Subject: Sander for plasterboard walls and ceilings

Hello,

Our drywall crews sand joints from ladders, and we want them on the floor. Please design a corded, long-reach disc sander for walls and for ceilings up to 2.7 m, held with two hands. We would take 20,000 a year at up to 110 euros each, ex works.

It should be 1.3 to 1.65 m long, so that it reaches and still fits our vans, and weigh at most 4.7 kg without vacuum hose and cord. That is our limit for overhead work. It must take the 225 mm hook-and-loop discs we stock, with 8 + 1 holes. The disc has to lie flat with the pole anywhere from 15 to 90 degrees to the surface, and up to 10 degrees askew sideways. We need a free-running speed adjustable from 800 rpm or slower to at least 1,400.

Dust goes to our vacuum cleaners, which have a 50 mm inlet. Collection must close on the wall before the abrasive touches it. Hose at least 3.5 m, cord at least 4 m. Supply is 230 V from earthed sockets. The vacuum shares the circuit, which leaves 650 W for the tool. Electrical safety is to EN 62841-1.

Expect 100 N of pressure on the disc, 100 N of pull in any direction on the front handle, and 100 N tugs when the hose snags. Sites are 0 to 40 °C, often damp, and full of plaster dust.

The maker builds corded power tools. Its moulding machines take nothing over 300 mm, and assembly is by hand, with no time for shimming.

Regards,
Purchasing, interior fit-out

# The design

**What the wall asks of the tool**

With 100 N on the disc, a friction of 0.4 and a mean radius of 75 mm, the drag is 3 Nm. I design the drive for 3.2 Nm. In bending, the worst grip has the front hand far back, 740 mm from the head's pivots. The column then carries 74 Nm there, and the rear hand, about 400 mm further back, holds 185 N. Overhead, 4.7 kg is tight, so mass near the head counts most.

**Where the motor goes**

A motor on the head would need no long shaft. But armature and stator alone weigh 730 g, and carrying them a metre further out adds about 7 Nm to the user's load. The motor therefore lies under the column's tail, beside the main handle, and a shaft runs forward.

One flexible shaft over the whole length would be simple, but would wind up and rub all the way. I use a solid 8 mm shaft, 654 mm long, and a short flexible one only where the drive must bend. At 3.2 Nm the solid shaft's 6 mm square ends see 71 MPa (T / 0.208a³). Unsupported, the shaft would whirl near 2,250 rpm and at its 1,600 already double any bow, so a greased nylon liner guides it with 0.25 mm of play a side.

**One extrusion for pole, duct and shaft**

A plain tube with a hose outside would snag, and a shaft inside the dust stream would run in plaster. One 50 mm aluminium extrusion, 830 mm long, solves both: a web parts a D-shaped dust passage from a round port for the shaft. The passage has about 610 mm², as much as the 28 mm vacuum hose. The wall is 1.8 mm; 2.5 mm would add up to 0.24 kg.

The underside is milled away at the tail for the gearbox. The weakest section is at the gearbox screws: 49 Nm × 14 mm / 14,600 mm⁴ gives 47 MPa, modest beside the 170 MPa yield of 6063-T6.

A bent 22 × 2.5 mm aluminium tube is welded under the front end as the neck. At its root 100 N × 261 mm gives 39 MPa, against a yield of about 95 MPa for metal softened by the weld.

**From 29,000 to 1,600 rpm**

A 550 W universal motor is rated within 650 W. A single gear stage with its 9-tooth pinion would need a wheel of 164 teeth, 98 mm across at module 0.6. Two stages, 9:44 and 11:41, give 18.2 to 1 and a top speed of 29,000 / 18.2 = 1,590 rpm in a small die-cast case.

The price decides two things here. The intermediate shaft runs in sintered bronze bushes, not ball bearings. The speed control is a plain phase control without feedback, so the disc slows under load. Its triac gives off about 2.6 W (2.4 A × 1.1 V) and is screwed to the column's web, which the dust air cools.

**Lying flat at any lean**

With a single hinge, a pole 10 degrees askew would lift one edge of the disc by 39 mm. The head therefore hangs in a gimbal: a ring pitches in a fork, and the hub rolls in the ring. Pitch lets the column stand at 11 to 92 degrees to the work; roll is 16.3 degrees each way. Bevel gears through these joints would add weight at the far end, so the flexible shaft makes the bend. Fork arms, ring and hub are die-cast aluminium.

One 6002 bearing carries the disc. Felt and a lip seal on a hardened race keep plaster out of it.

**Closing on the wall first**

An ABS shroud with a ring of bristles surrounds the disc. The bristles stand 3 mm beyond the abrasive, and the shroud slides back 6 mm on the hub. Its spring rate is 0.52 N/mm, so it pushes with 9 N at rest and 12 N at the end, little beside the 100 N of sanding pressure. Air leaves through a stretch hose to the column, then through the handle and a swivel into the vacuum hose. A push fit there could pull off, so the hose's cuff locks with a bayonet.

**Two hands on the pole**

A foam grip 253 mm long lies on the column, with a loop handle clamped at its front end. A star knob tightened to 1.5 Nm presses with about 1,250 N (T / 0.2d). With a friction of 0.2 on both sides that holds 12.5 Nm round the column; 100 N at the loop's upper corners, 99 mm out, asks for 9.9 Nm. The stud bears on 1.85 mm of wall right under the shaft's port, which a rib ties to the web; whether it dents is to be tested.

**Mains in a metal tool**

The cord's earth goes to a screw on the column, and toothed washers carry it through the paint to the gear case. The earth core has the most slack, so it goes taut last. Handle shells and motor housing are flame-retardant nylon.

**Making 20,000 a year**

This volume repays moulds and casting dies. Handle shells, drive covers, housing and loop are glass-filled nylon, with walls mostly 2.5 mm thick and about 1 degree of draft. The 300 mm limit rules out a moulded pole. The largest moulding is the shroud's rim ring at 244 mm.

Castings carry stock where seats are cut. Gears and spindles are case-hardened steel, with ground bearing seats on the spindles. To avoid shimming, two hollow dowels line up the gearbox halves, a rubber boot round the rear motor bearing takes up scatter, and only the front pair of handle pegs locates the column.

Armature, stator, brushes, bearings, seals, hoses, switch, potentiometer, fasteners and discs are bought; the flexible shaft is ordered to length.

**Order of assembly**

1. Weld the neck to the column and coat the column; add grip, loop handle, liner and long shaft.
2. Build the gearbox and join it to the motor; fix triac and earth to the column, then the gearbox.
3. Build the head on the hub, fit the fork to the neck and hang the head in it.
4. Lay connector, flexible shaft, dust guide and hose between the drive covers, and close them.
5. Wire the handle, close its shells round column and swivel, then add hose, pad and disc.

**Check against the brief**

- Length: met, about 1,425 mm over the cord guard, at the head's longest pose. With the pole upright under a 2.7 m ceiling, the rear hand is at about 1.5 m.
- Mass: not yet shown, as the estimate is within 2% of the limit. The pieces come to 4.52 kg; wires and the flexible shaft's core bring it to an estimated 4.62 to 4.67 kg. Column, long shaft and liner weigh about 1.76 g per mm together, so 50 mm more reach ahead of the loop handle would add 88 g and make 4.71 to 4.76 kg, over the limit. The first complete tool is to be weighed; if it is over, 50 mm less column there saves the same 88 g.
- Discs: met, 225 mm pad with 8 + 1 holes.
- Angles: met, 11 to 92 degrees, and 16.3 sideways.
- Speed: top met, 1,590 rpm running free; the slow end is to be tested. So is the drop under load, since 3 Nm at full speed would take 500 W of the 550 W input.
- Power: rated 550 W of the 650 W; the draw at 3 Nm isn't shown and needs the motor's load curve.
- Pressure of 100 N: column and neck have margin against yield, but fatigue at the neck's weld must be worked out; the cast head parts and the single head bearing are to be tested.
- Pull on the front handle: to be tested, since the friction is assumed.
- Hose tugs: the cuff's two 5 mm lugs see 2.5 MPa in shear; swivel and hose joints are to be tested.
- Dust: bristles first, met. The passage narrows to an estimated 470 mm² in the dust guide; suction is to be tested.
- Inlet, hose and cord: met, a cone for 50 mm, 4 m and 4.6 m.
- Heat and damp: the liner may grow by 6.5 mm and has 12 mm, but soaked PA6 can grow by over 2%, which needs more room or PA12; the whole tool is to be tested, also in plaster dust, as the motor's air slots have no filter.
- EN 62841-1: to be tested.
- Moulding size: met, 244 mm of 300.
- No shimming: not shown. The first gears bind if their centres close by 0.11 mm, and the motor bearing's seat has only the general ±0.2 mm; it needs the other seats' 0.04 mm position.
- Price: not costed. The single extrusion, plain speed control and catalogue parts serve it.

Two weak spots remain. The bush beside the second pinion would see about 5 MPa·m/s at full load and top speed (2.8 MPa × 1.9 m/s). The motor slows under load, but even half of that is above the 1.8 usual for self-lubricated bronze. It relies on the gears' grease and will wear first, so both bushes of the intermediate shaft must become needle bearings before release; HK0608 has their 6 × 10 × 8 mm, but needs the shaft's 5.97 mm journals ground to a full 6 mm. The flexible shaft bends to an estimated 58 mm radius at the worst corner of the gimbal, about seven core diameters, which its supplier must confirm at 3.2 Nm, or the bend must be widened.

design.py (build123d, millimetres) builds the pieces and their assembly, and ends with product, the parts list, where each made piece names the folder of its shop programs. Its other words: bodies: what moves as one, the first standing still; joins: how the copies of a body hold; joints: a tree, each at 0 in the pose drawn; stops: copies that meet at the end of a range; couples: gears, screws, belts and cables; springs: their two ends; cables: drawn only; order: each copy with the way it comes from, and how far; show: about six seconds of the product at work; stands: false if it is held, hung or bolted down; in_place: wound, tied or threaded where it sits; yearly: how many are made in a year; spec: the ratings, loads, sizes and flows of such a product; tolerances: datums, sizes and fits that matter, by piece. Part 1 of 3:

FILE: design.py
"""Long-reach drywall sander: 230 V, 550 W, 225 mm disc on a gimbal, dust drawn off through the column."""
import math
from functools import cache

from build123d import *


# The tool's own axes: x along the column toward the tail, y toward its top, z to its left
LEAN, HEIGHT = 26, 1215
WALL, DRAFT = 2.5, 1
PILOT, CLEAR, BOSS, WELL = 3.1, 4.3, 8, 8.2  # for 3.9 tapping screws; the well takes the head

# Column, neck and grip
COLUMN_D, COLUMN_WALL, COLUMN_FRONT, COLUMN_REAR = 50, 1.8, -18, 812
WEB_LOW, WEB_TOP = 3, 5  # the web parts the dust passage from the shaft channel
CHANNEL_W, CHANNEL_STOCK, CHANNEL_R = 44.2, 0.4, 10.5  # milled to this width where the drive sits
PORT_D, LINER_D, LINER_BORE = 12.3, 12, 8.5  # a greased liner in the column's port keeps the long shaft from whirling
NOTCH = [(594, -7.5), (646, -2), (735, WEB_LOW)]  # from x on, the underside is milled away up to y
CASE_SCREW_X, CASE_SCREW_Y, CASE_SCREW_HOLE = (620, 637), -2, 5.5
TOOTHED_WASHER = (5.3, 10, 0.6)  # under those screws: they earth the gear case to the column
PEG_X, PEG_Y, PEG_D = (750, 792), 14, 9  # cross holes for the handle's pegs
EARTH_X, EARTH_Z, EARTH_HOLE = 788, -12, 4.3  # the earth's stud
NECK_D, NECK_WALL, NECK_X, NECK_TOP, NECK_Y, NECK_BEND, NECK_END = 22, 2.5, 5, -22, -118, 55, -152
GRIP_D, GRIP_BORE, GRIP_X, GRIP_L = 60, 48.5, 231, 253  # the foam is stretched onto the column

# Fork and gimbal; the head's z runs up its axis from the fork pivots
PIN_X, PIVOT_X, HEAD_TILT = -136, -256, 26
PITCH, ROLL, FLOAT = (-15, 66), 16.3, 6  # the disc lies flat with the column at 11 to 92 degrees to the work
ARM_IN, ARM_OUT, ARM_W, COLLAR_GAP, FORK_SCREW_X, FORK_SCREW_Y = 39.5, 46.5, 26, 0.4, -2, 19
RING_R, RING_OPEN, RING_TOP, RING_PART, RING_LOW, EAR_T = 39, 27, -8.5, -10, -15, 7
ROLL_Z, STOP_D, STOP_X, PIVOT_BORE = -18, 5, 5, 5.05
HUB_X, HUB_Y, HUB_CORNER, HUB_TOP, HUB_UNDER, HUB_END, BARREL_D, FERRULE_Z = 33, 38, (29.5, 33), -26, -30, -59.5, 40, -13
BLOCK_END, BLOCK_SCREW_Y, DOWEL_H, BLOCK_SCREW_Z = -42, 31, 1.5, -33.5  # the guide block under the hub's plate
HEAD_BEARING_Z, RACE_D, RACE_L, SEAL_Z, FELT = -51, 20, 9, -58, (20, 32, 1)  # the seal squeezes the felt by a fifth
SHROUD_TOP, SHROUD_RIM, SHROUD_FLAT, SHROUD_R, SLEEVE_END = -48, -74, 104, 122, -55
SEAT_X, SEAT_Y, SEAT_R, SEAT_H = 45, 58, 30, 5  # the raised seat round the guide block
RIM_SCREWS, RIM_SCREW_R, RIM_SCREW_Z, RIM_HOLE = 12, 108, -52, 3
FLANGE_R, FLANGE_Z, FLANGE_T = 112.6, -59, 2  # the rim ring is screwed down on it
BRUSH_BEAD = 0.5  # the brush snaps into the rim ring and is prised out when worn
RACE_SLOT = (3, 1.5)  # across its lower face, for a peg spanner
GUIDE_R, GUIDE_D = 32, 6  # the shroud's four pegs
SPIGOT, HOSE_BORE, SPIGOT_L, SPIGOT_FOOT = (-55, -60), 31, 24, 11
SPRING_WIRE, SPRING_D, SPRING_FREE, SPRING_SEAT = 2, 49, 40, -53
PLATE_R, PLATE_Z, PLATE_T, NUT_TOP, NUT_H = 103, -69, 3, HEAD_BEARING_Z - RACE_L, 12.8  # under the shroud
PAD_D, PAD_T, PAD_BORE, FACING, DISC_T = 225, 15.5, 37, 1, 0.8  # the pad's thickness takes in its two facings
SLOTS, SLOT_IN, SLOT_OUT, SLOT_W = 8, 40, 88, 12
PAD_Z = PLATE_Z - FACING - PAD_T

# Drive
DRIVE_X, MOTOR_Y, SHAFT_Y = 646, -37, -17
STAGE_1, STAGE_2, SHIFT, BACKLASH = (0.6, 9, 44), (0.8, 11, 41), 0.4, 0.04  # module, pinion's teeth, wheel's teeth
CENTRES = [m * (a + b) / 2 for m, a, b in (STAGE_1, STAGE_2)]
SPINDLE = (0, SHAFT_Y - MOTOR_Y)
LAY_Y = (CENTRES[0] ** 2 - CENTRES[1] ** 2 + SPINDLE[1] ** 2) / (2 * SPINDLE[1])
LAY = (-math.sqrt(CENTRES[0] ** 2 - LAY_Y**2), LAY_Y)
GEAR_1, GEAR_2, PINION_END = (0.5, 7.5), (8.5, 17.5), 18  # faces of the wheels
BUSH_Z, BUSH_L, CASE_BEARING_Z, SNOUT_Z = 18.3, 8, 29, 51.5
LAY_BORE, OUTPUT_BORE, KEY_PLAY = 7, 8, 0.02
LAY_KEY, OUTPUT_KEY = (2, 6, 1.2, 1), (3, 8, 1.8, 1.4)  # width, length, depth in the shaft and in the wheel; DIN 6885, the output's a size up
SQUARE, SOCKET, SOCKET_PILOT, SOCKET_L = 6, 6.1, 6.3, 12
SHAFT_D, SHAFT_L, SHAFT_Z, SQUARE_L = 8, 654, 39.5, 16
MOTOR = [(-16, -34.5, 16), (16, -34.5, 16), (33, -17, 16), (33, 14, 16), (25, 34.8, 2), (-25, 34.8, 2), (-33, 14, 16), (-33, -17, 16)]
MOTOR_SCREWS = [(33.5, 9), (-33.5, 9), (0, -35)]
CASE_TOP, CASE_NOSE, CASE_SEAT = NOTCH[0][1] - MOTOR_Y - 0.2, 44, 14
BLOCK_W, BLOCK_TOP = CHANNEL_W - 0.2, WEB_LOW - MOTOR_Y - 0.3
PLATE_BACK, PLATE_WEB, PLATE_PART, PLATE_LIP = -13, -8.5, -7, 2.5
DOWELS, DOWEL_D, DOWEL_L, DOWEL_Z = MOTOR_SCREWS[:2], 6, 16, 4.5  # hollow, round the screws; they keep the bushes in line
HOUSING_BACK, HOUSING_WALL, BRUSH_Z, BRUSH_BOSS, BRUSH_OUT, HOLDER_D, HOLDER_LEDGE = -91, 3, -104, 22, 38, 15, 14.5
STATOR_D, STATOR_BORE, STATOR_Z, STATOR_L, STATOR_SCREW_Y = 54, 31, -78, 40, 21.5
BAFFLE_Z, BAFFLE_GATE_Y, FRONT_BEARING_Z, REAR_BEARING_Z, COMMUTATOR_D = -28, 31, -17, -123, 20
BOOT_D, BOOT_T, BOOT_SEAT = 25, 1.5, (24.6, REAR_BEARING_Z - 1.2)  # the rubber is squeezed by a fifth
FAN_D, FAN_H, FAN_Z, FAN_SEAT, FAN_BLADES = 50, 7, -18.3, 10.5, 14
LEAD_SOCKET = (19.5, 5.5)  # in each brush holder, for the pin on the field coil's lead
BOARD_PADS = {"L": (-14, 17), "N": (-7, 17), "M1": (7, 17), "M2": (14, 17), "A2": (10, 0), "A1": (10, -7), "G": (10, -14),
              "P1": (-18.5, -10.3), "P2": (-18.5, -15.3), "P3": (-18.5, -18.9)}  # for the leads
TRIAC_X, TRIAC_HOLE, TRIAC_TAB, TRIAC_LEAD = 762, 3.4, 1.3, 20  # the column's web is its heat sink, cooled by the dust air
TRIAC_LEGS = {"A1": -2.54, "A2": 0, "G": 2.54}  # TO-220 pins 1, 2, 3: from left to right on the marked face, legs down
BOARD_Z, BOARD_W, BOARD_H, BOARD_CUT, BOARD_T, BOARD_SCREW_X = -131, 58, 42, 10, 1.6, 23.5

# Drive covers
COVER_RIM = [(33, -45, 6), (34, -2, 60), (8, 51, 3), (-64, 50, 40), (-93, 8, 50), (-71, -45, 40)]
COVER_H, FLANK_Y, FLANK_R, FLANK_NOSE = 31, 5, 80, (-20, -95, 11)  # the flank is a barrel, which falls away from x to x by so much
COVER_PANEL, PANEL_STEP = [(50, -23, 0), (50, 40, 0), (-66, 27, 19), (-66, -15, 19)], 0.7
SWELL_TIP, SWELL_H, SWELL_D = -38, 5, (10, 36)
COVER_SCREWS = [(0, 41), (-32, 42.5), (23, -35), (-57, -34.5)]  # from the right
CONNECTOR_X, FERRULE_X, FERRULE_L, HOSE_X, HOSE_Y, CLAMP_RIB_X = -44, -66, 20, -56, 20, -71

# Loop handle
LOOP_X, LOOP_W, LOOP_LOW, LOOP_HIGH, LOOP_BAR, LOOP_T = 220, 146, -49, 87, 19, 21
CLAMP_BACK, CLAMP_BORE, CLAMP_W, CHEEK_X = -26, GRIP_D + 1, 86, 38.5  # the clamp's back laps over the foam grip's end
CHEEK_SCREW_Y, CHEEK_BOSS_X = 7, 43.7
CHEEK_SCREW_Z, CLAMP_FRONT = (-16, 15), 22  # two screws a side straddle the stud, so that it can't prise the cap open
STUD_L, STUD_BITE, KNOB_NUT_Y = 30, 0.05, -46  # the knob turns in a captive nut, and its stud presses the column into the cap

# Main handle; its x starts at the motor housing's back
HANDLE_X, HANDLE_L, HANDLE_H = DRIVE_X - HOUSING_BACK, 224, 35
BODY_RIM = [(0, -71.5, 1), (93, -65.5, 20), (93, 0, 7), (2, 0, 3)]  # the lobe round the motor's end; a waist parts it from the barrel round the column
BODY_CROWN = [(0, -52, 1), (83, -47, 8), (83, -27, 4), (2, -27, 3)]
BARREL_X, BARREL_R, BARREL_END = 5, 29.5, 76
THROAT = [(BARREL_END, 0, BARREL_R), (84, 0.5, 28.5), (91, 2, 26), (97, 4.5, 22.5), (102, 6, 18.5)]  # x, centre's y, radius: the barrel flows into the grip
GRIP_RIM = [(82, -30, 1), (104, -14, 24), (131, -18, 50), (158, -13, 70), (204, -18, 1), (204, 27.5, 1), (82, 27.5, 1)]
GRIP_CROWN = [(82, -6, 1), (104, 1, 24), (131, 0, 50), (158, 2, 70), (204, 1, 1), (204, 9, 1), (82, 9, 1)]
TAIL_RIM = [(187, -15, 1), (199, -24, 24), (210, -34, 6), (HANDLE_L, -31, 4), (HANDLE_L, 34, 3), (199, 31, 3), (195, 20, 2)]
TAIL_CROWN = [(197, -4, 1), (204, -8, 14), (212, -15, 6), (HANDLE_L, -14, 4), (HANDLE_L, 15, 3), (202, 13, 3), (200, 8, 2)]
GRIP_H, TAIL_H = 20.5, 22.5
PANEL = [(100, 6, 4), (140, 14, 90), (193, 11, 3), (193, 40, 0), (100, 40, 0)]
PANEL_FIELDS = [(104, 131), (134, 160), (163, 189)]
HANDLE_SCREWS = [(19, 31), (76, 31), (13, -63), (68, -58), (180, -1), (207, 25.5)]
COLLAR_X, DUCT_END, FLOOR_T, LIP_T, LIP_H = 66.5, 216, 2.3, 1.1, 2.5  # the dust duct in the handle
SWITCH, SWITCH_Z, GUARD_Z, SWITCH_CUT = (29, -4.5), 32.5, 40, (28.5, 12)  # the rocker stays under its guard
WHEEL, WHEEL_D, WHEEL_T, POT_X, POT_TAB = (81, -27, 20.5), 25, 4.5, 71.5, 7.8
SCOOP_Z, WINDOW_L = 30.5, 17.5  # the wheel shows through a window in a scoop
TERMINAL = (56, -5.5, 18)
CORD_D, CORD_Y, CLAMP_X, CLAMP_PITCH, CLAMP_Z = 7.5, -17, 210.5, 14, 3  # cord and clamp
SWIVEL_Y, SWIVEL_BORE, SWIVEL_L, CUFF_D, LUG_Z, LUG_TURN, VAC_D = 13, 27, 36, 31, 28, -25, 34  # the bayonet locks clockwise
SWIVEL_NOSE = 29.4  # it turns in the duct's end wall and keeps false air out

# Frames of the units
TOOL = Location(Plane((22, 0, HEIGHT), (1, 0, 0), (0, -1, 0))) * Rot(0, 0, LEAN - 90)
FORE, AFT = Rot(0, -90, 0), Rot(0, 90, 0)  # lay a piece's z along the column
DRIVE = TOOL * Pos(DRIVE_X, MOTOR_Y) * FORE
HANDLE = TOOL * Pos(HANDLE_X, 0)
TAIL = HANDLE * Pos(HANDLE_L, SWIVEL_Y) * AFT
ON_FORK = Pos(PIVOT_X, NECK_Y) * Rot(0, 0, -HEAD_TILT) * Rot(-90, 0, 0)
HEAD = TOOL * ON_FORK
SUB = Mode.SUBTRACT
BASE = (Align.CENTER, Align.CENTER, Align.MIN)
ROUND = [((1 - math.cos(t)) / (1 - math.cos(1.4)), math.sin(t) / math.sin(1.4)) for t in (0, 0.28, 0.56, 0.84, 1.12, 1.4)]
FACET = [(0, 0), (0.03, 0.5), (1, 1)]


def tan(angle):
    return math.tan(math.radians(angle))


def rect(x0, y0, x1, y1, r=0):
    return [(x0, y0, r), (x1, y0, r), (x1, y1, r), (x0, y1, r)]


def outline(corners, z=0, inset=0):
    """A polygon of corners (x, y, radius) at height z, drawn in by inset."""
    spots = [Vector(x, y, z) for x, y, _ in corners]
    hand = math.copysign(1, sum(a.cross(b).Z for a, b in zip(spots, spots[1:] + spots[:1])))
    ends, edges = [], []
    for k, (spot, (_, _, r)) in enumerate(zip(spots, corners)):
        a, b = (spot - spots[k - 1]).normalized(), (spots[(k + 1) % len(spots)] - spot).normalized()
        turn = math.atan2(a.cross(b).Z, a.dot(b)) * hand
        spot += Vector(0, 0, hand).cross(a + b) * (inset / (1 + a.dot(b)))
        run = max(r - math.copysign(1, turn) * inset, 0.3) * math.tan(abs(turn) / 2) if r else 0
        ends.append((spot - a * run, a, spot + b * run, r))
    for k, (start, way, end, r) in enumerate(ends):
        edges += [Edge.make_line(ends[k - 1][2], start)] + ([Edge.make_tangent_arc(start, way, end)] if r else [])
    return Wire(edges)


def drafted(corners, z0, z1, draft=DRAFT, inset=0):
    """The outline extruded from z0, narrowing toward z1."""
    return Solid.make_loft([outline(corners, z0, inset), outline(corners, z1, inset + abs(z1 - z0) * tan(draft))], ruled=True)


def pillow(rim, crown, height, wall=0, levels=ROUND, draft=DRAFT):
    """Half a housing, lofted from its rim on z = 0 to its crown; with a wall, the room under that wall."""
    rise = [(f, g * (height - wall) - (0.5 if wall > 0 and not g else 0)) for f, g in levels]
    wires = [outline([[p + (q - p) * f for p, q in zip(a, b)] for a, b in zip(rim, crown)], z, wall + z * tan(draft)) for f, z in rise]
    return Solid.make_loft(wires, ruled=levels is FACET)


def rod(d, a, b, draft=0):
    """A round bar from a to b, d across at a."""
    run = Vector(b) - Vector(a)
    if draft:
        return Solid.make_cone(d / 2, d / 2 - run.length * tan(draft), run.length, Plane(a, z_dir=run))
    return Solid.make_cylinder(d / 2, run.length, Plane(a, z_dir=run))


def post(d, at, z0, z1, draft=0):
    return rod(d, (*at, z0), (*at, z1), draft)


def pilot(at, mouth, floor, d=PILOT):
    """A cored hole for a tapping screw."""
    return post(d + 0.15, at, mouth, floor, 0.6)


def turned(profile):
    """A profile of (diameter, z) revolved about z."""
    return Solid.revolve(Face(Wire.make_polygon([(d / 2, 0, z) for d, z in profile])), 360, Axis.Z)


def rib(x0, y0, x1, y1, z0, z1):
    """A rib that is thinnest at its free edge z0."""
    return drafted(rect(x0, y0, x1, y1), z0, z1, -0.6)


def lug(base, r, height, thick, draft):
    """An ear on z = 0 that is thick along y and ends round its hole at z = height."""
    lean = math.asin((base / 2 - r) / math.hypot(height, base / 2 - r))
    apex = height + r / math.sin(lean)
    side = Rot(90, 0, 0) * drafted([(-apex * math.tan(lean), 0, 0), (apex * math.tan(lean), 0, 0), (0, apex, r)], -thick, thick, 0)
    return side & drafted(rect(-base, -thick / 2, base, thick / 2), 0, height + r + 1, draft)


def teeth(module, count, shift):
    """An involute gear of 20 degrees, its first tooth on x."""
    alpha, pitch = math.radians(20), module * count / 2
    base, tip, root = pitch * math.cos(alpha), pitch + module * (1 + shift), pitch - module * (1.25 - shift)
    involute = lambda r: math.tan(math.acos(min(base / r, 1))) - math.acos(min(base / r, 1))
    half = lambda r: (module * (math.pi / 2 + 2 * shift * math.tan(alpha)) - BACKLASH) / (2 * pitch) + involute(pitch) - involute(r)
    spot = lambda k, side, r: Vector(r, 0).rotate(Axis.Z, 360 * k / count + side * math.degrees(half(r)))
    flank, edges = [root, (max(root, base) + tip) / 2, tip], []
    for k in range(count):
        edges += [Edge.make_three_point_arc(*(spot(k, -1, r) for r in flank)), Edge.make_line(spot(k, -1, tip), spot(k, 1, tip))]
        edges += [Edge.make_three_point_arc(*(spot(k, 1, r) for r in flank[::-1])), Edge.make_line(spot(k, 1, root), spot(k + 1, -1, root))]
    return Face(Wire(edges))


def socket(mouth, floor, drilled, sides=4):
    """A broached square or hexagon with its pilot hole, which runs on for the chips."""
    point = drilled + math.copysign(SOCKET_PILOT * 0.3, floor - mouth)
    corners = [Vector(SOCKET / 2 * tan(180 / sides), SOCKET / 2).rotate(Axis.Z, 360 / sides * k) for k in range(sides)]
    return [drafted([(c.X, c.Y, 0) for c in corners], mouth, floor, 0), turned([(0, mouth), (SOCKET_PILOT, mouth), (SOCKET_PILOT, drilled), (0, point)])]


def keyed(d, faces, key):
    """Where the key lies on a seat of diameter d."""
    return Location(Plane((d / 2 - key[2], 0, sum(faces) / 2), (0, 0, 1), (1, 0, 0)))


# Column, neck and fork


def passage(inset=0):
    """Section of the dust passage, in the column's end view."""
    with BuildSketch() as section:
        Circle(COLUMN_D / 2 - COLUMN_WALL - inset)
        split(bisect_by=Plane.XZ.offset(-WEB_TOP - inset), keep=Keep.BOTTOM)
        fillet(section.vertices(), max(2 - inset, 0.6))
    return section.face()


def column_section():
    """A rib ties the shaft's port to the web, and carries the neck's moment into the whole section"""
    with BuildSketch() as channels:
        Circle(COLUMN_D / 2 - COLUMN_WALL)
        with Locations((0, WEB_LOW)):
            Rectangle(CHANNEL_W - 2 * CHANNEL_STOCK, COLUMN_D, align=(Align.CENTER, Align.MAX), mode=Mode.INTERSECT)
        Rectangle(COLUMN_WALL, COLUMN_D, mode=SUB)
        with Locations((0, SHAFT_Y)):
            Circle(PORT_D / 2 + COLUMN_WALL, mode=SUB)
        fillet(channels.vertices(), 1)
    with BuildSketch() as section:
        Circle(COLUMN_D / 2)
        add([passage(), *channels.faces()], mode=SUB)
        with Locations((0, SHAFT_Y)):
            Circle(PORT_D / 2, mode=SUB)
    return section.face()


def make_column():
    with BuildPart() as column:
        extrude(Pos(COLUMN_FRONT, 0) * AFT * column_section(), COLUMN_REAR - COLUMN_FRONT, (1, 0, 0))
        for x, y in NOTCH:
            add(drafted(rect(x, -COLUMN_D, COLUMN_REAR + 1, y), -COLUMN_D, COLUMN_D, 0), mode=SUB)
        add(Rot(90, 0, 0) * drafted(rect(NOTCH[0][0], -CHANNEL_W / 2, COLUMN_REAR, CHANNEL_W / 2, CHANNEL_R), -WEB_LOW, COLUMN_D, 0), mode=SUB)
        add([post(CASE_SCREW_HOLE, (x, CASE_SCREW_Y), -COLUMN_D, COLUMN_D) for x in CASE_SCREW_X], mode=SUB)
        add([post(PEG_D, (x, PEG_Y), -COLUMN_D, COLUMN_D) for x in PEG_X], mode=SUB)
        add(rod(EARTH_HOLE, (EARTH_X, 0, EARTH_Z), (EARTH_X, WEB_TOP + 1, EARTH_Z)), mode=SUB)
        add(rod(TRIAC_HOLE, (TRIAC_X, 0, 0), (TRIAC_X, WEB_TOP + 1, 0)), mode=SUB)
    return column.part


def make_neck():
    with BuildPart() as neck:
        with BuildLine() as path:
            FilletPolyline((0, NECK_TOP), (0, NECK_Y), (NECK_END - NECK_X, NECK_Y), radius=NECK_BEND)
        with BuildSketch(Plane.XZ.offset(-NECK_TOP)):
            Circle(NECK_D / 2)
            Circle(NECK_D / 2 - NECK_WALL, mode=SUB)
        sweep(path=path.line)
        add(rod(COLUMN_D, (-NECK_D, 0, 0), (NECK_D, 0, 0)), mode=SUB)  # it saddles the column
        add(post(6, (PIN_X - NECK_X, NECK_Y), -NECK_D, NECK_D), mode=SUB)
    return neck.part


LINER_ROOM = 11  # the nylon grows in length with damp and heat
LINER_X = CONNECTOR_X + 12.5 + LINER_ROOM  # it lies between the connector and the output spindle
LINER_L = DRIVE_X - SHAFT_Z - SOCKET_L - LINER_X


def make_shaft_liner():
    return ring(LINER_BORE, LINER_D, LINER_L)


def make_foam_grip():
    with BuildPart() as grip:
        with BuildSketch():
            Circle(GRIP_D / 2)
            Circle(GRIP_BORE / 2, mode=SUB)
        extrude(amount=GRIP_L)
    return grip.part


ARM_L = PIN_X - PIVOT_X
ARM_BACK = [(11, -5, 0), (11, 14, 0), (-46, ARM_OUT, 75), (-ARM_L - 20, ARM_OUT, 0), (-ARM_L - 20, -5, 0)]
ARM_FACE = [(-17, -9, 0), (-18.5, 17, 8), (-47, ARM_IN, 55), (-ARM_L - 25, ARM_IN, 0), (-ARM_L - 25, -9, 0)]
ARM_CELLS = [(-107, -88, 39), (-86, -67, 38), (-65, -48, 34), (-46, -32, 26), (-30, -20.5, 17), (-15, -6, 6)]  # from, to, mouth's height


def under(curve, inset=0):
    """All that lies inside one of the fork arm's curves, seen from above."""
    return Rot(90, 0, 0) * drafted(curve, -40, 40, 0, inset)


def arm_cells(grow=0):
    half = lambda z: ARM_W / 2 - z * tan(2) - 2
    cells = [drafted(rect(x0, s * 0.9, x1, s * min(half(z), 7.5 if z < 10 else 99), 1.5), z - 2, z + 19, 3.5, -grow) for x0, x1, z in ARM_CELLS for s in (1, -1)]
    return [cell & under(ARM_BACK, WALL - grow) for cell in cells]


def stop_notches():
    """The ring's stop peg swings in one; the other serves the arm turned over."""
    middle = HEAD_TILT + sum(PITCH) / 2 - math.degrees(math.atan2(STOP_X, -RING_PART))
    flank = tan((PITCH[1] - PITCH[0]) / 2 + math.degrees(math.asin(STOP_D / 2 / math.hypot(STOP_X, RING_PART))))
    notch = drafted([(0, 0, 0), (-15 * flank, -15, 0), (15 * flank, -15, 0)], ARM_IN - 0.1, ARM_IN + 3, 0) & ring(16.5, 30, ARM_OUT)
    return [Pos(-ARM_L, 0) * Rot(0, 0, turn) * notch for turn in (-middle, 180 + middle)]

def arm_seats():
    """For the neck and its holding pin."""
    return [rod(NECK_D, (-30, 0, 0), (40, 0, 0)), post(6.5, (0, 0), 9, 15.5, 2)]

def arm_casting():
    half, end = ARM_W / 2, -ARM_L - ARM_W / 2
    with BuildPart() as arm:
        add(drafted([(10, -half, 0), (10, half, 0), (end, half, half - 0.1), (end, -half, half - 0.1)], COLLAR_GAP, ARM_OUT + 1, 2))
        add(under(ARM_BACK), mode=Mode.INTERSECT)
        add(drafted(rect(-106, -5, -6, 5, 4), 10, ARM_OUT + 1, -1) - under(ARM_BACK, 0.6), mode=SUB)  # sunk panel
        add(rod(31, (-20, 0, 0), (14, 0, 0)) & drafted(rect(-24, -20, 12, 20), COLLAR_GAP, 20, 3))  # collar
        for s in (1, -1):
            add(drafted(rect(FORK_SCREW_X - 5.5, s * 5, FORK_SCREW_X + 5.5, s * (FORK_SCREW_Y + 5.5), 5), COLLAR_GAP, 7, 3))
        add(under(ARM_FACE), mode=SUB)
        add([*arm_seats(), *arm_cells(), *stop_notches()], mode=SUB)
    return arm.part


def make_fork_arm():
    with BuildPart() as arm:
        add(arm_casting())
        add([post(4.5, (FORK_SCREW_X, FORK_SCREW_Y), 0, 8), post(4, (FORK_SCREW_X, -FORK_SCREW_Y), 0, 8)], mode=SUB)  # one clear, one M4
        add(post(PIVOT_BORE, (-ARM_L, 0), 30, 50), mode=SUB)
    return arm.part


# Head


def ring_casting():
    opening = rect(-RING_OPEN, -RING_OPEN, RING_OPEN, RING_OPEN, 18)
    with BuildPart() as ring:
        add([post(2 * RING_R, (0, 0), RING_PART, z, 4) for z in (RING_TOP, RING_LOW)])
        add(drafted(rect(RING_R - 3, -3.5, RING_R + 0.1, 3.5), RING_PART, RING_LOW))  # flat for the gate
        add([drafted(opening, RING_PART, z, -5) for z in (RING_TOP + 1, RING_LOW - 1)], mode=SUB)
        for turn in (0, 180):
            add(Rot(0, 0, turn) * Pos(0, RING_R + 0.2 - EAR_T / 2, RING_PART) * lug(20, 6.5, -RING_PART, EAR_T, 1.5))
            add(Rot(0, 0, turn + 90) * Pos(0, RING_OPEN + 0.4 + EAR_T / 2, RING_LOW) * Rot(180, 0, 0) * lug(17, 6, RING_LOW - ROLL_Z, EAR_T - 0.5, 2))
        add(rod(STOP_D, (STOP_X, -ARM_IN - 2.6, RING_PART), (STOP_X, ARM_IN + 2.6, RING_PART)) - post(2 * RING_R - 6, (0, 0), -20, 0))  # stop pegs
    return ring.part


def make_pivot_ring():
    with BuildPart() as ring:
        add(ring_casting())
        add([rod(5, (0, -50, 0), (0, 50, 0)), rod(PIVOT_BORE, (-50, 0, ROLL_Z), (50, 0, ROLL_Z))], mode=SUB)  # M5 above, bearing holes below
    return ring.part


PEGS = [Vector(GUIDE_R, 0).rotate(Axis.Z, 45 + 90 * k).to_tuple()[:2] for k in range(4)]
HUB_EAR_X = (19.5, RING_OPEN + 0.1)
HUB_SIDE = [(HUB_X, -10, 25), (HUB_X, 10, 25), (*HUB_CORNER, 8), (9, HUB_Y, 25), (-9, HUB_Y, 25), (-HUB_CORNER[0], HUB_CORNER[1], 8)]
HUB_PLAN = [(s * x, s * y, r) for s in (1, -1) for x, y, r in HUB_SIDE]
BLOCK_SCREWS = [(0, s * BLOCK_SCREW_Y) for s in (1, -1)]
SPRING_L = HUB_UNDER - SPRING_SEAT
HUB_SEAT = (32, HEAD_BEARING_Z + 9)  # bearing 6002 and seal 20 x 32
HUB_GROOVE, BORE_GROOVE = (37.5, SLEEVE_END - 1.85, SLEEVE_END), (33.7, HEAD_BEARING_Z - 1.3, HEAD_BEARING_Z)  # DIN 471 40, DIN 472 32


def hub_casting():
    with BuildPart() as hub:
        add(drafted(HUB_PLAN, HUB_UNDER, HUB_TOP, 2.5))
        add([post(BARREL_D + 0.7, (0, 0), HUB_UNDER, HUB_END, 1.2), post(21.5, (0, 0), HUB_TOP, FERRULE_Z, 2)])
        for s in (1, -1):
            add(Pos(s * sum(HUB_EAR_X) / 2, 0, HUB_TOP) * Rot(0, 0, 90) * lug(12, 5.5, ROLL_Z - HUB_TOP, HUB_EAR_X[1] - HUB_EAR_X[0], 1.5))
        faces = [hub.faces().filter_by(Plane.XY).filter_by_position(Axis.Z, z - 0.1, z + 0.1)[0] for z in (HUB_TOP, HUB_UNDER)]
        fillet([edge for face in faces for wire in face.inner_wires() for edge in wire.edges()], 0.8)
        add([post(7, at, HUB_UNDER, HUB_UNDER - DOWEL_H, 4) for at in BLOCK_SCREWS])  # they locate the guide block
        add(turned([(0, HUB_END), (31.5, HUB_END), (30.4, HEAD_BEARING_Z + 8.6), (28.6, HEAD_BEARING_Z + 8.6), (27.6, HUB_UNDER), (12, HUB_UNDER), (11, FERRULE_Z), (0, FERRULE_Z)]), mode=SUB)
        add([post(GUIDE_D + 0.8, at, HUB_UNDER, HUB_TOP + 1, -4) for at in PEGS], mode=SUB)
    return hub.part


def make_hub():
    with BuildPart() as hub:
        add(hub_casting())
        add([post(HUB_SEAT[0], (0, 0), HUB_END, HUB_SEAT[1]), post(BORE_GROOVE[0], (0, 0), *BORE_GROOVE[1:])], mode=SUB)
        add(post(44, (0, 0), *HUB_GROOVE[1:]) - post(HUB_GROOVE[0], (0, 0), -70, 0), mode=SUB)
        add(post(14, (0, 0), HUB_UNDER - 1, 0), mode=SUB)  # M14 x 1.5 for the sheath
        add([rod(5, (s * 15, 0, ROLL_Z), (s * 30, 0, ROLL_Z)) for s in (1, -1)], mode=SUB)  # M5
        add([post(3, at, BLOCK_SCREW_Z, 0) for at in BLOCK_SCREWS], mode=SUB)  # M3
    return hub.part


def make_guide_block():
    """It guides the shroud's pegs and covers the spring; its rim stops the shroud."""
    lid = HUB_UNDER - WALL
    with BuildPart() as block:
        add(drafted(HUB_PLAN, BLOCK_END, HUB_UNDER, DRAFT, -0.7))
        add(drafted(HUB_PLAN, BLOCK_END - 1, lid, DRAFT, WALL - 0.7), mode=SUB)
        add([post(GUIDE_D + 4.6, at, lid, BLOCK_END, DRAFT) for at in PEGS] + [post(8, at, lid, BLOCK_SCREW_Z, DRAFT) for at in BLOCK_SCREWS])
        add([post(GUIDE_D + 0.4, at, BLOCK_END, HUB_UNDER, -0.6) for at in PEGS], mode=SUB)
        add(post(SPRING_D + 2, (0, 0), lid, HUB_UNDER, DRAFT), mode=SUB)
        for at in BLOCK_SCREWS:
            add([post(7.3, at, HUB_UNDER, HUB_UNDER - DOWEL_H - 0.1, 4), post(3.4, at, HUB_UNDER, BLOCK_END)], mode=SUB)
    return block.part


SKIRT_TOP, BRUSH_BAND = SHROUD_RIM + 10, SHROUD_RIM + 7


RIM_SPOTS = [Vector(RIM_SCREW_R, 0).rotate(Axis.Z, 360 / RIM_SCREWS * k).to_tuple()[:2] for k in range(RIM_SCREWS)]
BRUSH_BACK = [(2 * (SHROUD_R - r), z) for r, z in ((2.8, BRUSH_BAND), (2.4, BRUSH_BAND - 3.5), (2.4 + BRUSH_BEAD, BRUSH_BAND - 4.5), (2.2, SHROUD_RIM))]


def shroud_seat(wall=0):
    """A bank with a well for the guide block to sink into; with a wall, the hollow under it."""
    foot, top = SHROUD_TOP - 2 * wall, SHROUD_TOP + SEAT_H - wall
    bank = drafted(rect(-SEAT_X, -SEAT_Y, SEAT_X, SEAT_Y, SEAT_R), foot, top, 45, -0.6 * wall)
    return bank - drafted(HUB_PLAN, foot, top, -3, -1.2 - 0.8 * wall)


def make_shroud():
    top, inner, edge, flange = SHROUD_TOP, SHROUD_TOP - WALL, 2 * SHROUD_FLAT, FLANGE_Z - FLANGE_T
    with BuildPart() as shroud:
        add(turned([(BARREL_D + 0.4, top), (44.2, top), (44.5, SPRING_SEAT), (50, SPRING_SEAT), (50.3, top), (edge - 2, top), (edge, top - 1), (edge + 0.4, FLANGE_Z),
                    (2 * FLANGE_R, FLANGE_Z), (2 * FLANGE_R + 0.1, flange), (edge - 4, flange), (edge - 4.4, inner), (54.6, inner), (54.2, SLEEVE_END), (BARREL_D + 0.6, SLEEVE_END)]))
        add(shroud_seat())
        add(shroud_seat(WALL), mode=SUB)
        add([post(GUIDE_D, at, top, top + 15, 0.6) for at in PEGS])
        add([post(2.8, at, inner, top + 13, 0.6) for at in PEGS], mode=SUB)
        add([post(HOSE_BORE + 3.15, SPIGOT, top, top + SPIGOT_FOOT, 0.6), post(HOSE_BORE, SPIGOT, top + SPIGOT_FOOT, top + SPIGOT_L, 0.5)])
        add(post(HOSE_BORE - 3.4, SPIGOT, inner - 1, top + SPIGOT_L + 1, 0.5), mode=SUB)
        add([post(4.6, at, flange, FLANGE_Z - 7.5, DRAFT) for at in RIM_SPOTS])
        add([pilot(at, FLANGE_Z, FLANGE_Z - 6.3, 1.65) for at in RIM_SPOTS], mode=SUB)
    return shroud.part


def make_rim_ring():
    top, bore, skirt = SHROUD_TOP + 0.5, 2 * SHROUD_FLAT + 0.8, 2 * SHROUD_R
    seam = [(SHROUD_FLAT + 1, top - 1, 0), (SHROUD_FLAT + 2, top, 0), (SHROUD_R - 0.7, SKIRT_TOP + 0.5, 0), (SHROUD_R - 1.8, SKIRT_TOP, 0)]
    with BuildPart() as rim:
        add(turned([(bore, top), (bore + 2, top), (skirt - 2, SKIRT_TOP), (skirt, SHROUD_RIM), *BRUSH_BACK[::-1],
                    (skirt - 8, BRUSH_BAND), (skirt - 8.2, SKIRT_TOP - 0.5), (bore + 0.2, top - 2.4)]))
        add([post(6, at, RIM_SCREW_Z, FLANGE_Z, DRAFT) for at in RIM_SPOTS])
        add([hole for at in RIM_SPOTS for hole in (post(4.9, at, RIM_SCREW_Z, top + 1, -3), post(RIM_HOLE + 0.15, at, FLANGE_Z, top, 0.6))], mode=SUB)
        add([Rot(0, 0, 45 + 90 * k) * Rot(90, 0, 0) * drafted(seam, -0.6, 0.6, 0) for k in range(4)])  # fine ribs quarter it
    return rim.part


def make_bristle_ring():
    skirt, tips = 2 * SHROUD_R, PAD_Z - DISC_T - 3
    with BuildPart() as ring:
        add(turned([*BRUSH_BACK, (skirt + 2, tips), (skirt - 7, tips), (skirt - 11, SHROUD_RIM), (skirt - 11, BRUSH_BAND)]))
        with PolarLocations(SHROUD_R, 120), Locations((0, 0, tips)):
            Box(16, 1, SHROUD_RIM - tips - 2, align=BASE, mode=SUB)  # tufts
    return ring.part


HEAD_SPINDLE_TOP, HEAD_SPINDLE_END, THREAD_TOP = HEAD_BEARING_Z + 13, NUT_TOP - NUT_H, HEAD_BEARING_Z - 2.5
HEAD_SPINDLE = [(11, HEAD_SPINDLE_END), (14, HEAD_SPINDLE_END + 1.5), (14, HEAD_BEARING_Z + 0.5), (14.4, HEAD_BEARING_Z + 0.5), (15.01, HEAD_BEARING_Z + 0.8),
                (15.01, HEAD_BEARING_Z + 9), (19, HEAD_BEARING_Z + 9), (19, HEAD_SPINDLE_TOP)]
RELIEF = (11.2, THREAD_TOP, HEAD_BEARING_Z + 0.5)
HEAD_SOCKET = (HEAD_SPINDLE_TOP, HEAD_SPINDLE_TOP - 10, HEAD_SPINDLE_TOP - 13)
KEY_SOCKET = (HEAD_SPINDLE_END, HEAD_SPINDLE_END + 7, HEAD_SPINDLE_END + 9)  # a 6 mm hexagon key holds the spindle while the plate is undone


def shaft(profile, *grooves):
    """A turned shaft with its grooves (diameter, from, to)."""
    with BuildPart() as part:
        add(turned([(0, profile[0][1]), *profile, (0, profile[-1][1])]))
        for d, z0, z1 in grooves:
            add(turned([(d, z0), (30, z0), (30, z1), (d, z1)]), mode=SUB)
    return part.part


def make_head_spindle():
    with BuildPart() as spindle:
        add(shaft(HEAD_SPINDLE, RELIEF))  # M14, as on a grinder's spindle
        add(socket(*HEAD_SOCKET) + socket(*KEY_SOCKET, 6), mode=SUB)
    return spindle.part


def make_seal_race():
    with BuildPart() as race:
        add(turned([(14, 0), (RACE_D - 1, 0), (RACE_D, 0.5), (RACE_D, RACE_L - 0.5), (RACE_D - 1, RACE_L), (14, RACE_L)]))  # M14; the seal's lip runs outside
        Box(RACE_D + 2, RACE_SLOT[0], RACE_SLOT[1], align=BASE, mode=SUB)
    return race.part


def make_plate_nut():
    with BuildPart() as nut:
        add(hexagon_nut(14, 21, NUT_H))
    return nut.part


def dust_slots(start, end, z0, z1):
    return [Rot(0, 0, 360 / SLOTS * k) * drafted(rect(start, -SLOT_W / 2, end, SLOT_W / 2, SLOT_W / 2 - 0.1), z0, z1, -DRAFT) for k in range(SLOTS)]


def make_sanding_plate():
    face = PLATE_Z - NUT_TOP  # z runs from the top of the nut that it is moulded round
    top, low = face + PLATE_T, -NUT_H - 1.7
    fin = Rot(90, 0, 0) * drafted([(13, top - 1, 0), (98, top - 1, 0), (98, top + 0.8, 0), (13, -0.6, 0)], -3, 3, 0) & drafted(rect(10, -1.1, 97, 1.1), top - 1, 0)
    with BuildPart() as plate:
        add(turned([(21.4, 0), (28.6, 0), (29, top), (2 * PLATE_R - 0.08, top), (2 * PLATE_R, face), (29, face), (28.6, low), (16, low), (15.6, -NUT_H + 1), (21.4, -1)]))
        add([Rot(0, 0, 360 / SLOTS * (k + 0.5)) * fin for k in range(SLOTS)])
        add(dust_slots(SLOT_IN, 61, face - 1, top + 1) + dust_slots(67, SLOT_OUT, face - 1, top + 1), mode=SUB)
        add(Pos(0, 0, -NUT_H) * make_plate_nut(), mode=SUB)
    return plate.part


def make_sponge_pad():
    thick = PAD_T - 2 * FACING
    with BuildPart() as pad:
        add(turned([(PAD_BORE - 1, 0), (PAD_D, 0), (PAD_D - 0.4, 4), (2 * PLATE_R, thick), (PAD_BORE, thick)]))
        add(dust_slots(SLOT_IN, SLOT_OUT, -1, thick + 1), mode=SUB)
    return pad.part


def facing(d):
    """A sheet of hook or loop fabric"""
    with BuildPart() as sheet:
        with BuildSketch():
            Circle(d / 2)
            Circle(PAD_BORE / 2, mode=SUB)
            with PolarLocations((SLOT_IN + SLOT_OUT) / 2, SLOTS):
                SlotOverall(SLOT_OUT - SLOT_IN, SLOT_W, mode=SUB)
        extrude(amount=FACING)
    return sheet.part


def make_plate_hooks():
    return facing(2 * PLATE_R)


def make_pad_loops():
    return facing(2 * PLATE_R)


def make_pad_hooks():
    return facing(PAD_D)


def make_abrasive_disc():
    with BuildPart() as disc:
        add(turned([(36, 0), (PAD_D, 0), (PAD_D, DISC_T), (36, DISC_T)]))
        with PolarLocations(65, SLOTS):
            Cylinder(6, 5, mode=SUB)
    return disc.part


def make_felt_washer():
    return ring(*FELT)


def make_shroud_spring():
    return ring(SPRING_D - 2 * SPRING_WIRE, SPRING_D, SPRING_L)


# Gearbox and shafts; its three bronze bushes run in the gears' grease

JOURNAL = [(5.4, 0.3 - BUSH_L), (5.97, 0.6 - BUSH_L), (5.97, 0.3)]
OUTPUT_SPINDLE = [*JOURNAL, (7.4, 0.3), (7.98, 0.6), (7.98, GEAR_2[1]), (9.4, GEAR_2[1]), (10.01, GEAR_2[1] + 0.3),
                  (10.01, CASE_BEARING_Z + 9), (14, CASE_BEARING_Z + 9), (14, SHAFT_Z + SOCKET_L - 0.5)]
OUTPUT_GROOVES = [(7.6, GEAR_2[0] - 0.9, GEAR_2[0]), (9.6, CASE_BEARING_Z - 1.1, CASE_BEARING_Z)]  # DIN 471 8 and 10
OUTPUT_SOCKET = (OUTPUT_SPINDLE[-1][1], SHAFT_Z - 0.5, SHAFT_Z - 2.5)
PINION_D = STAGE_2[0] * (STAGE_2[1] + 2 + 2 * SHIFT)
PINION_SHAFT = [*JOURNAL, (6.7, 0.3), (7.02, 0.6), (7.02, GEAR_1[1]), (PINION_D, GEAR_1[1]), (PINION_D, PINION_END),
                (5.97, PINION_END), (5.97, BUSH_Z + BUSH_L - 0.6), (5.4, BUSH_Z + BUSH_L - 0.3)]
CONNECTOR = [(11.2, -18), (12.01, -17.6), (12.01, 0), (16, 0), (16, 12)]
CONNECTOR_GROOVE = (11.5, -9.1, -8)  # DIN 471 12


def make_key(width, length, *_):
    with BuildPart() as key:
        with BuildSketch():
            SlotOverall(length, width)
        extrude(amount=width)
    return key.part


def make_output_spindle():
    with BuildPart() as spindle:
        add(shaft(OUTPUT_SPINDLE, *OUTPUT_GROOVES))
        add([keyed(OUTPUT_BORE, GEAR_2, OUTPUT_KEY) * make_key(*OUTPUT_KEY), *socket(*OUTPUT_SOCKET)], mode=SUB)
    return spindle.part


def make_pinion_shaft():
    with BuildPart() as pinion:
        add(shaft(PINION_SHAFT))
        add(post(20, (0, 0), GEAR_1[1], PINION_END), mode=SUB)
        extrude(Pos(0, 0, GEAR_1[1]) * teeth(*STAGE_2[:2], SHIFT), PINION_END - GEAR_1[1], (0, 0, 1))
        add(keyed(LAY_BORE, GEAR_1, LAY_KEY) * make_key(*LAY_KEY), mode=SUB)
    return pinion.part


def gear(stage, bore, faces, key):
    with BuildPart() as wheel:
        with BuildSketch():
            add(teeth(stage[0], stage[2], -SHIFT))
            Circle(bore / 2, mode=SUB)
            Rectangle(bore / 2 + key[3], key[0] + KEY_PLAY, align=(Align.MIN, Align.CENTER), mode=SUB)
        extrude(amount=faces[1] - faces[0])
    return wheel.part


def make_lay_gear():
    return gear(STAGE_1, LAY_BORE, GEAR_1, LAY_KEY)


def make_output_gear():
    return gear(STAGE_2, OUTPUT_BORE, GEAR_2, OUTPUT_KEY)


def make_long_shaft():
    with BuildPart() as bar:
        Cylinder(SHAFT_D / 2, SHAFT_L, align=BASE)
        with BuildSketch(Plane.XY, Plane.XY.offset(SHAFT_L - SQUARE_L)):
            Circle(SHAFT_D)
            Rectangle(SQUARE, SQUARE, mode=SUB)
        extrude(amount=SQUARE_L, mode=SUB)
    return bar.part


def make_shaft_connector():
    with BuildPart() as connector:
        add(shaft(CONNECTOR, CONNECTOR_GROOVE))
        add(socket(CONNECTOR[0][1], CONNECTOR[-1][1], CONNECTOR[-1][1] + 1), mode=SUB)
    return connector.part


CASE_RIM = [(x, min(y, CASE_TOP), r) for x, y, r in MOTOR[:4]] + [(27, CASE_TOP, 2), (-27, CASE_TOP, 2)] + MOTOR[6:]
CASE_CROWN = [(-7, 1, 7), (7, 1, 7), (16, 9, 7), (17.5, 22, 6), (15, CASE_TOP, 1), (-15, CASE_TOP, 1), (-17.5, 22, 6), (-16, 9, 7)]
CASE_GROOVE = (31.4, CASE_BEARING_Z - 1.3, CASE_BEARING_Z)  # DIN 472 30
BUSH_END = BUSH_Z + BUSH_L
CASE_SEAT_BORE, BUSH_BORE, CASE_THREAD_END = (30, CASE_BEARING_Z + 9), (10, BUSH_END), 9  # bearing 6200, bush, M5 holes
CASE_HOLES = [(DRIVE_X - x, CASE_SCREW_Y - MOTOR_Y) for x in CASE_SCREW_X]


def case_rooms(grow=0):
    """The rooms of the two wheels."""
    return [post(36.4 + 2 * grow, SPINDLE, -0.5, PINION_END + 0.3 + grow, 1.5), post(29 + 2 * grow, LAY, -0.5, GEAR_1[1] + 1.5 + grow, 2.5),
            post(14 + 2 * grow, LAY, 0, BUSH_Z + grow, 2.5)]


def case_wells(grow=0):
    return [post(WELL + 0.4 + 2 * grow, at, CASE_SEAT - grow, CASE_NOSE, -2) for at in MOTOR_SCREWS]


def case_cores():
    """The cored seats of the bearing and the bush, with stock, and the spindle's way out."""
    return [post(29.5, SPINDLE, PINION_END, CASE_BEARING_Z + 8.6, 1.3), post(24, SPINDLE, 30, CASE_BEARING_Z + 10, 3),
            post(16.6, SPINDLE, 30, SNOUT_Z + 1, 2), post(9.6, LAY, BUSH_Z - 1, BUSH_END - 0.2, 2),
            post(7.6, LAY, BUSH_Z, CASE_NOSE, 2.5) & pillow(CASE_RIM, CASE_CROWN, CASE_NOSE, 3, draft=2)]


def case_leads(side, grow=0):
    """Cored into each side of the block: the lead of the front M5 hole, and a pocket behind it."""
    (z, y), face = CASE_HOLES[0], side * BLOCK_W / 2
    pocket = Location(Plane.YZ) * drafted(rect(y - 4, z - 12, y + 2.7, z - 4.2, 1.5), face, face - side * (5 + grow), 4, -grow)
    return [rod(3.9 + grow, (face, y, z), (side * (CASE_THREAD_END + 1 - grow), y, z), 2), pocket]

def case_casting():
    block = drafted(rect(-30, 20, 30, BLOCK_TOP, 1), 0, CASE_HOLES[0][0] + 5.5) & drafted(rect(-BLOCK_W / 2, 0, BLOCK_W / 2, 50), 0, CASE_NOSE, 0)
    hollow = pillow(CASE_RIM, CASE_CROWN, CASE_NOSE, 3, draft=2)
    hollow -= [post(34.4, SPINDLE, -1, 50, -1.5), post(14, LAY, BUSH_Z, 50, -2), *(post(9, at, -1, CASE_SEAT, -2) for at in MOTOR_SCREWS), *case_wells(2.2)]
    with BuildPart() as case:
        add([pillow(CASE_RIM, CASE_CROWN, CASE_NOSE, draft=1.5), block])  # the block fits the column's channel
        add([post(36, SPINDLE, 20, CASE_BEARING_Z + 12, 1.5), post(21, SPINDLE, CASE_NOSE - 4, SNOUT_Z, 2)])
        add([post(9.5, at, 0, CASE_SEAT, 2) for at in MOTOR_SCREWS])
        for room in (hollow, *case_rooms(), *case_wells(), *case_cores(), *case_leads(1), *case_leads(-1)):
            add(room, mode=SUB)
    return case.part

def make_gear_case():
    with BuildPart() as case:
        add(case_casting())
        add([post(d, at, 10, z) for (d, z), at in ((CASE_SEAT_BORE, SPINDLE), (BUSH_BORE, LAY))] + [post(CASE_GROOVE[0], SPINDLE, *CASE_GROOVE[1:])], mode=SUB)
        add([post(4.5, at, -1, CASE_SEAT + 1) for at in MOTOR_SCREWS] + [post(DOWEL_D, at, -1, DOWEL_Z) for at in DOWELS], mode=SUB)
        add([rod(5, (s * CASE_THREAD_END, y, z), (s * 30, y, z)) for z, y in CASE_HOLES for s in (1, -1)], mode=SUB)
    return case.part


PLATE_SEAT = (21.99, FRONT_BEARING_Z + 7)  # bearing 608, K7


def air_outlets():
    """The fan blows out through these slots"""
    return [Rot(0, 0, turn) * drafted(rect(22, -7.5, 45, 7.5), PLATE_BACK - PLATE_LIP - 1, PLATE_WEB, 4) for turn in (-25, -60, -120, -155, 38, 142)]


def plate_casting():
    web, lip, (seat_d, seat_z) = PLATE_WEB + WALL, PLATE_BACK - PLATE_LIP, PLATE_SEAT
    block = rect(0.2 - BLOCK_W / 2, 20, BLOCK_W / 2 - 0.2, BLOCK_TOP, 3)  # narrower than the case's, for its coat
    with BuildPart() as plate:
        add([drafted(MOTOR, PLATE_PART, z, 2) for z in (0, PLATE_BACK)] + [drafted(block, PLATE_PART, z, 2) for z in (0, PLATE_WEB)])
        add(drafted(MOTOR, PLATE_BACK, lip, 3, HOUSING_WALL + 0.1))  # the lip centres the motor housing
        add([drafted(CASE_RIM, web, 1, -4, 3.2), drafted(block, web, 1, -4, 2.4), drafted(MOTOR, PLATE_WEB, lip - 1, -4, 5.4), *air_outlets()], mode=SUB)
        add([post(9.8, at, PLATE_PART, z, 2) for at in MOTOR_SCREWS for z in (0, PLATE_BACK)])
        add([post(15, at, PLATE_PART, z, 3) for at in (SPINDLE, LAY) for z in (0, seat_z)] + [post(28.5, (0, 0), PLATE_WEB, FRONT_BEARING_Z, 3)])
        add([post(9.6, at, 0, 0.3 - BUSH_L, 3.4) for at in (SPINDLE, LAY)], mode=SUB)
        add(turned([(0, FRONT_BEARING_Z), (seat_d - 0.5, FRONT_BEARING_Z), (seat_d - 1.4, seat_z - 0.3), (18, seat_z - 0.3), (17.8, seat_z + 0.8),
                    (13, seat_z + 0.8), (12.5, web), (0, web)]), mode=SUB)  # the shoulder bears on the outer ring only
    return plate.part


def make_gear_plate():
    with BuildPart() as plate:
        add(plate_casting())
        add([post(BUSH_BORE[0], at, 0, -BUSH_L) for at in (SPINDLE, LAY)] + [post(PLATE_SEAT[0], (0, 0), FRONT_BEARING_Z, PLATE_SEAT[1])], mode=SUB)
        add([post(DOWEL_D if at in DOWELS else 4.5, at, PLATE_BACK - PLATE_LIP, 0) for at in MOTOR_SCREWS], mode=SUB)
    return plate.part


# Motor

BRIDGE_APEX, BRIDGE_SLOPE = -36.5, 28  # seen from the side, from the housing's back
AIR_WINDOWS = [rect(s * 6.5, 21, s * 17, 30, 2) for s in (1, -1)] + [rect(s * 6.5, -28, s * 15, -21, 2) for s in (1, -1)]
SIDE_PANEL = [(-15, -88, 3), (13, -88, 3), (13, -36, 3), (-15, -56, 3)]


def bridge(width, top=1, inset=0):
    half = (top - BRIDGE_APEX) * tan(BRIDGE_SLOPE)
    side = [(-half, top, 0), (half, top, 0), (0, BRIDGE_APEX, BRUSH_BOSS / 2)]
    return Pos(0, 0, HOUSING_BACK) * Location(Plane.YZ) * drafted(side, -width / 2, width / 2, 0, inset)


def housing_rooms(grow=0):
    """What the front core forms: the stator's room, the commutator's and the pockets beside the brush tubes."""
    floor = HOUSING_BACK + HOUSING_WALL
    pockets = bridge(60, 10, WALL) & drafted(rect(-28, -15, 28, 15), floor + 1, BRUSH_Z + 6)
    pockets -= [rod(BRUSH_BOSS - 1.5, (-40, 0, BRUSH_Z), (40, 0, BRUSH_Z)), post(33, (0, 0), floor + 2, BRUSH_Z, -DRAFT)]
    return [drafted(MOTOR, PLATE_BACK + 0.5, floor - grow, 0.6, HOUSING_WALL - grow), post(28 + 2 * grow, (0, 0), floor + 1, REAR_BEARING_Z + 7 - grow, 2), *pockets.solids()]


def holder_seats():
    """A ledge keeps each brush holder off the commutator"""
    seat = turned([(0, 10), (HOLDER_D - 1.6, 10), (HOLDER_D - 1.6, HOLDER_LEDGE), (HOLDER_D - 0.1, HOLDER_LEDGE), (HOLDER_D - 0.1, 40), (0, 40)])
    return [Pos(0, 0, BRUSH_Z) * side * seat for side in (AFT, FORE)]


def stator_rib():
    """Its edge leads the stack in and grips it over its whole length; the stack ends on its shoulder"""
    seat, floor = STATOR_D / 2 - 0.03, HOUSING_BACK + 1
    side = [(seat + 1, BAFFLE_Z), (42, BAFFLE_Z), (42, floor), (seat - 2.6, floor), (seat - 2.4, STATOR_Z), (seat, STATOR_Z), (seat, STATOR_Z + STATOR_L + 1)]
    return Rot(90, 0, 0) * drafted([(*corner, 0) for corner in side], -3, 3, 0) & drafted(rect(20, -0.7, 43, 0.7), BAFFLE_Z, floor, -0.55)


def lead_windows():
    """The field coils' leads are plugged into the brush holders from outside, through these"""
    x, y = LEAD_SOCKET
    return [drafted(rect(s * (x - 2.5), y - 1.1, s * (x + 2.5), 16), BRUSH_Z, BRUSH_Z - 13, -0.6) for s in (1, -1)]


def make_motor_housing():
    with BuildPart() as housing:
        add(drafted(MOTOR, PLATE_BACK, HOUSING_BACK, 0.6))
        add([bridge(64), post(34.5, (0, 0), HOUSING_BACK, BOOT_SEAT[1] - WALL, 4)])
        for s in (1, -1):
            add(rod(BRUSH_BOSS - 0.1, (s * 31, 0, BRUSH_Z), (s * BRUSH_OUT, 0, BRUSH_Z), DRAFT))
            add(Location(Plane.YZ) * drafted(SIDE_PANEL, s * 31.5, s * 33.8, 45))
            add(post(BOSS, (s * BOARD_SCREW_X, 0), BRUSH_Z - 8, BOARD_Z, DRAFT))
        for at in MOTOR_SCREWS:  # lugs that fade into the wall
            add([post(BOSS + 1, at, PLATE_BACK, -28, DRAFT), post(BOSS + 0.4, at, -28, -40, 16)])
        add(housing_rooms(), mode=SUB)
        add([post(BOSS, (0, s * STATOR_SCREW_Y), STATOR_Z, HOUSING_BACK + 1, -DRAFT) for s in (1, -1)])
        add([Rot(0, 0, 45 + 90 * k) * stator_rib() & drafted(MOTOR, PLATE_BACK, HOUSING_BACK, 0.6, 1) for k in range(4)])
        add([drafted(window, HOUSING_BACK + 4, HOUSING_BACK - 1, 0) for window in AIR_WINDOWS] + lead_windows(), mode=SUB)
        add([post(BOOT_SEAT[0], (0, 0), BOOT_SEAT[1], BRUSH_Z), post(14, (0, 0), BOOT_SEAT[1] - WALL, BRUSH_Z), *holder_seats()], mode=SUB)
        add([pilot(at, PLATE_BACK, -33) for at in MOTOR_SCREWS], mode=SUB)
        add([pilot((0, s * STATOR_SCREW_Y), STATOR_Z, STATOR_Z - 11) for s in (1, -1)], mode=SUB)
        add([pilot((s * BOARD_SCREW_X, 0), BOARD_Z, BRUSH_Z - 10) for s in (1, -1)], mode=SUB)
    return housing.part


def make_bearing_boot():
    with BuildPart() as boot:  # round the rear bearing 608: it takes up the moulding's scatter and the armature's end play
        add(turned([(18, -BOOT_T), (BOOT_D - 1, -BOOT_T), (BOOT_D, -1), (BOOT_D, 8), (20.8, 8), (20.8, 7), (21.8, 7), (21.8, 0), (18, 0)]))
    return boot.part
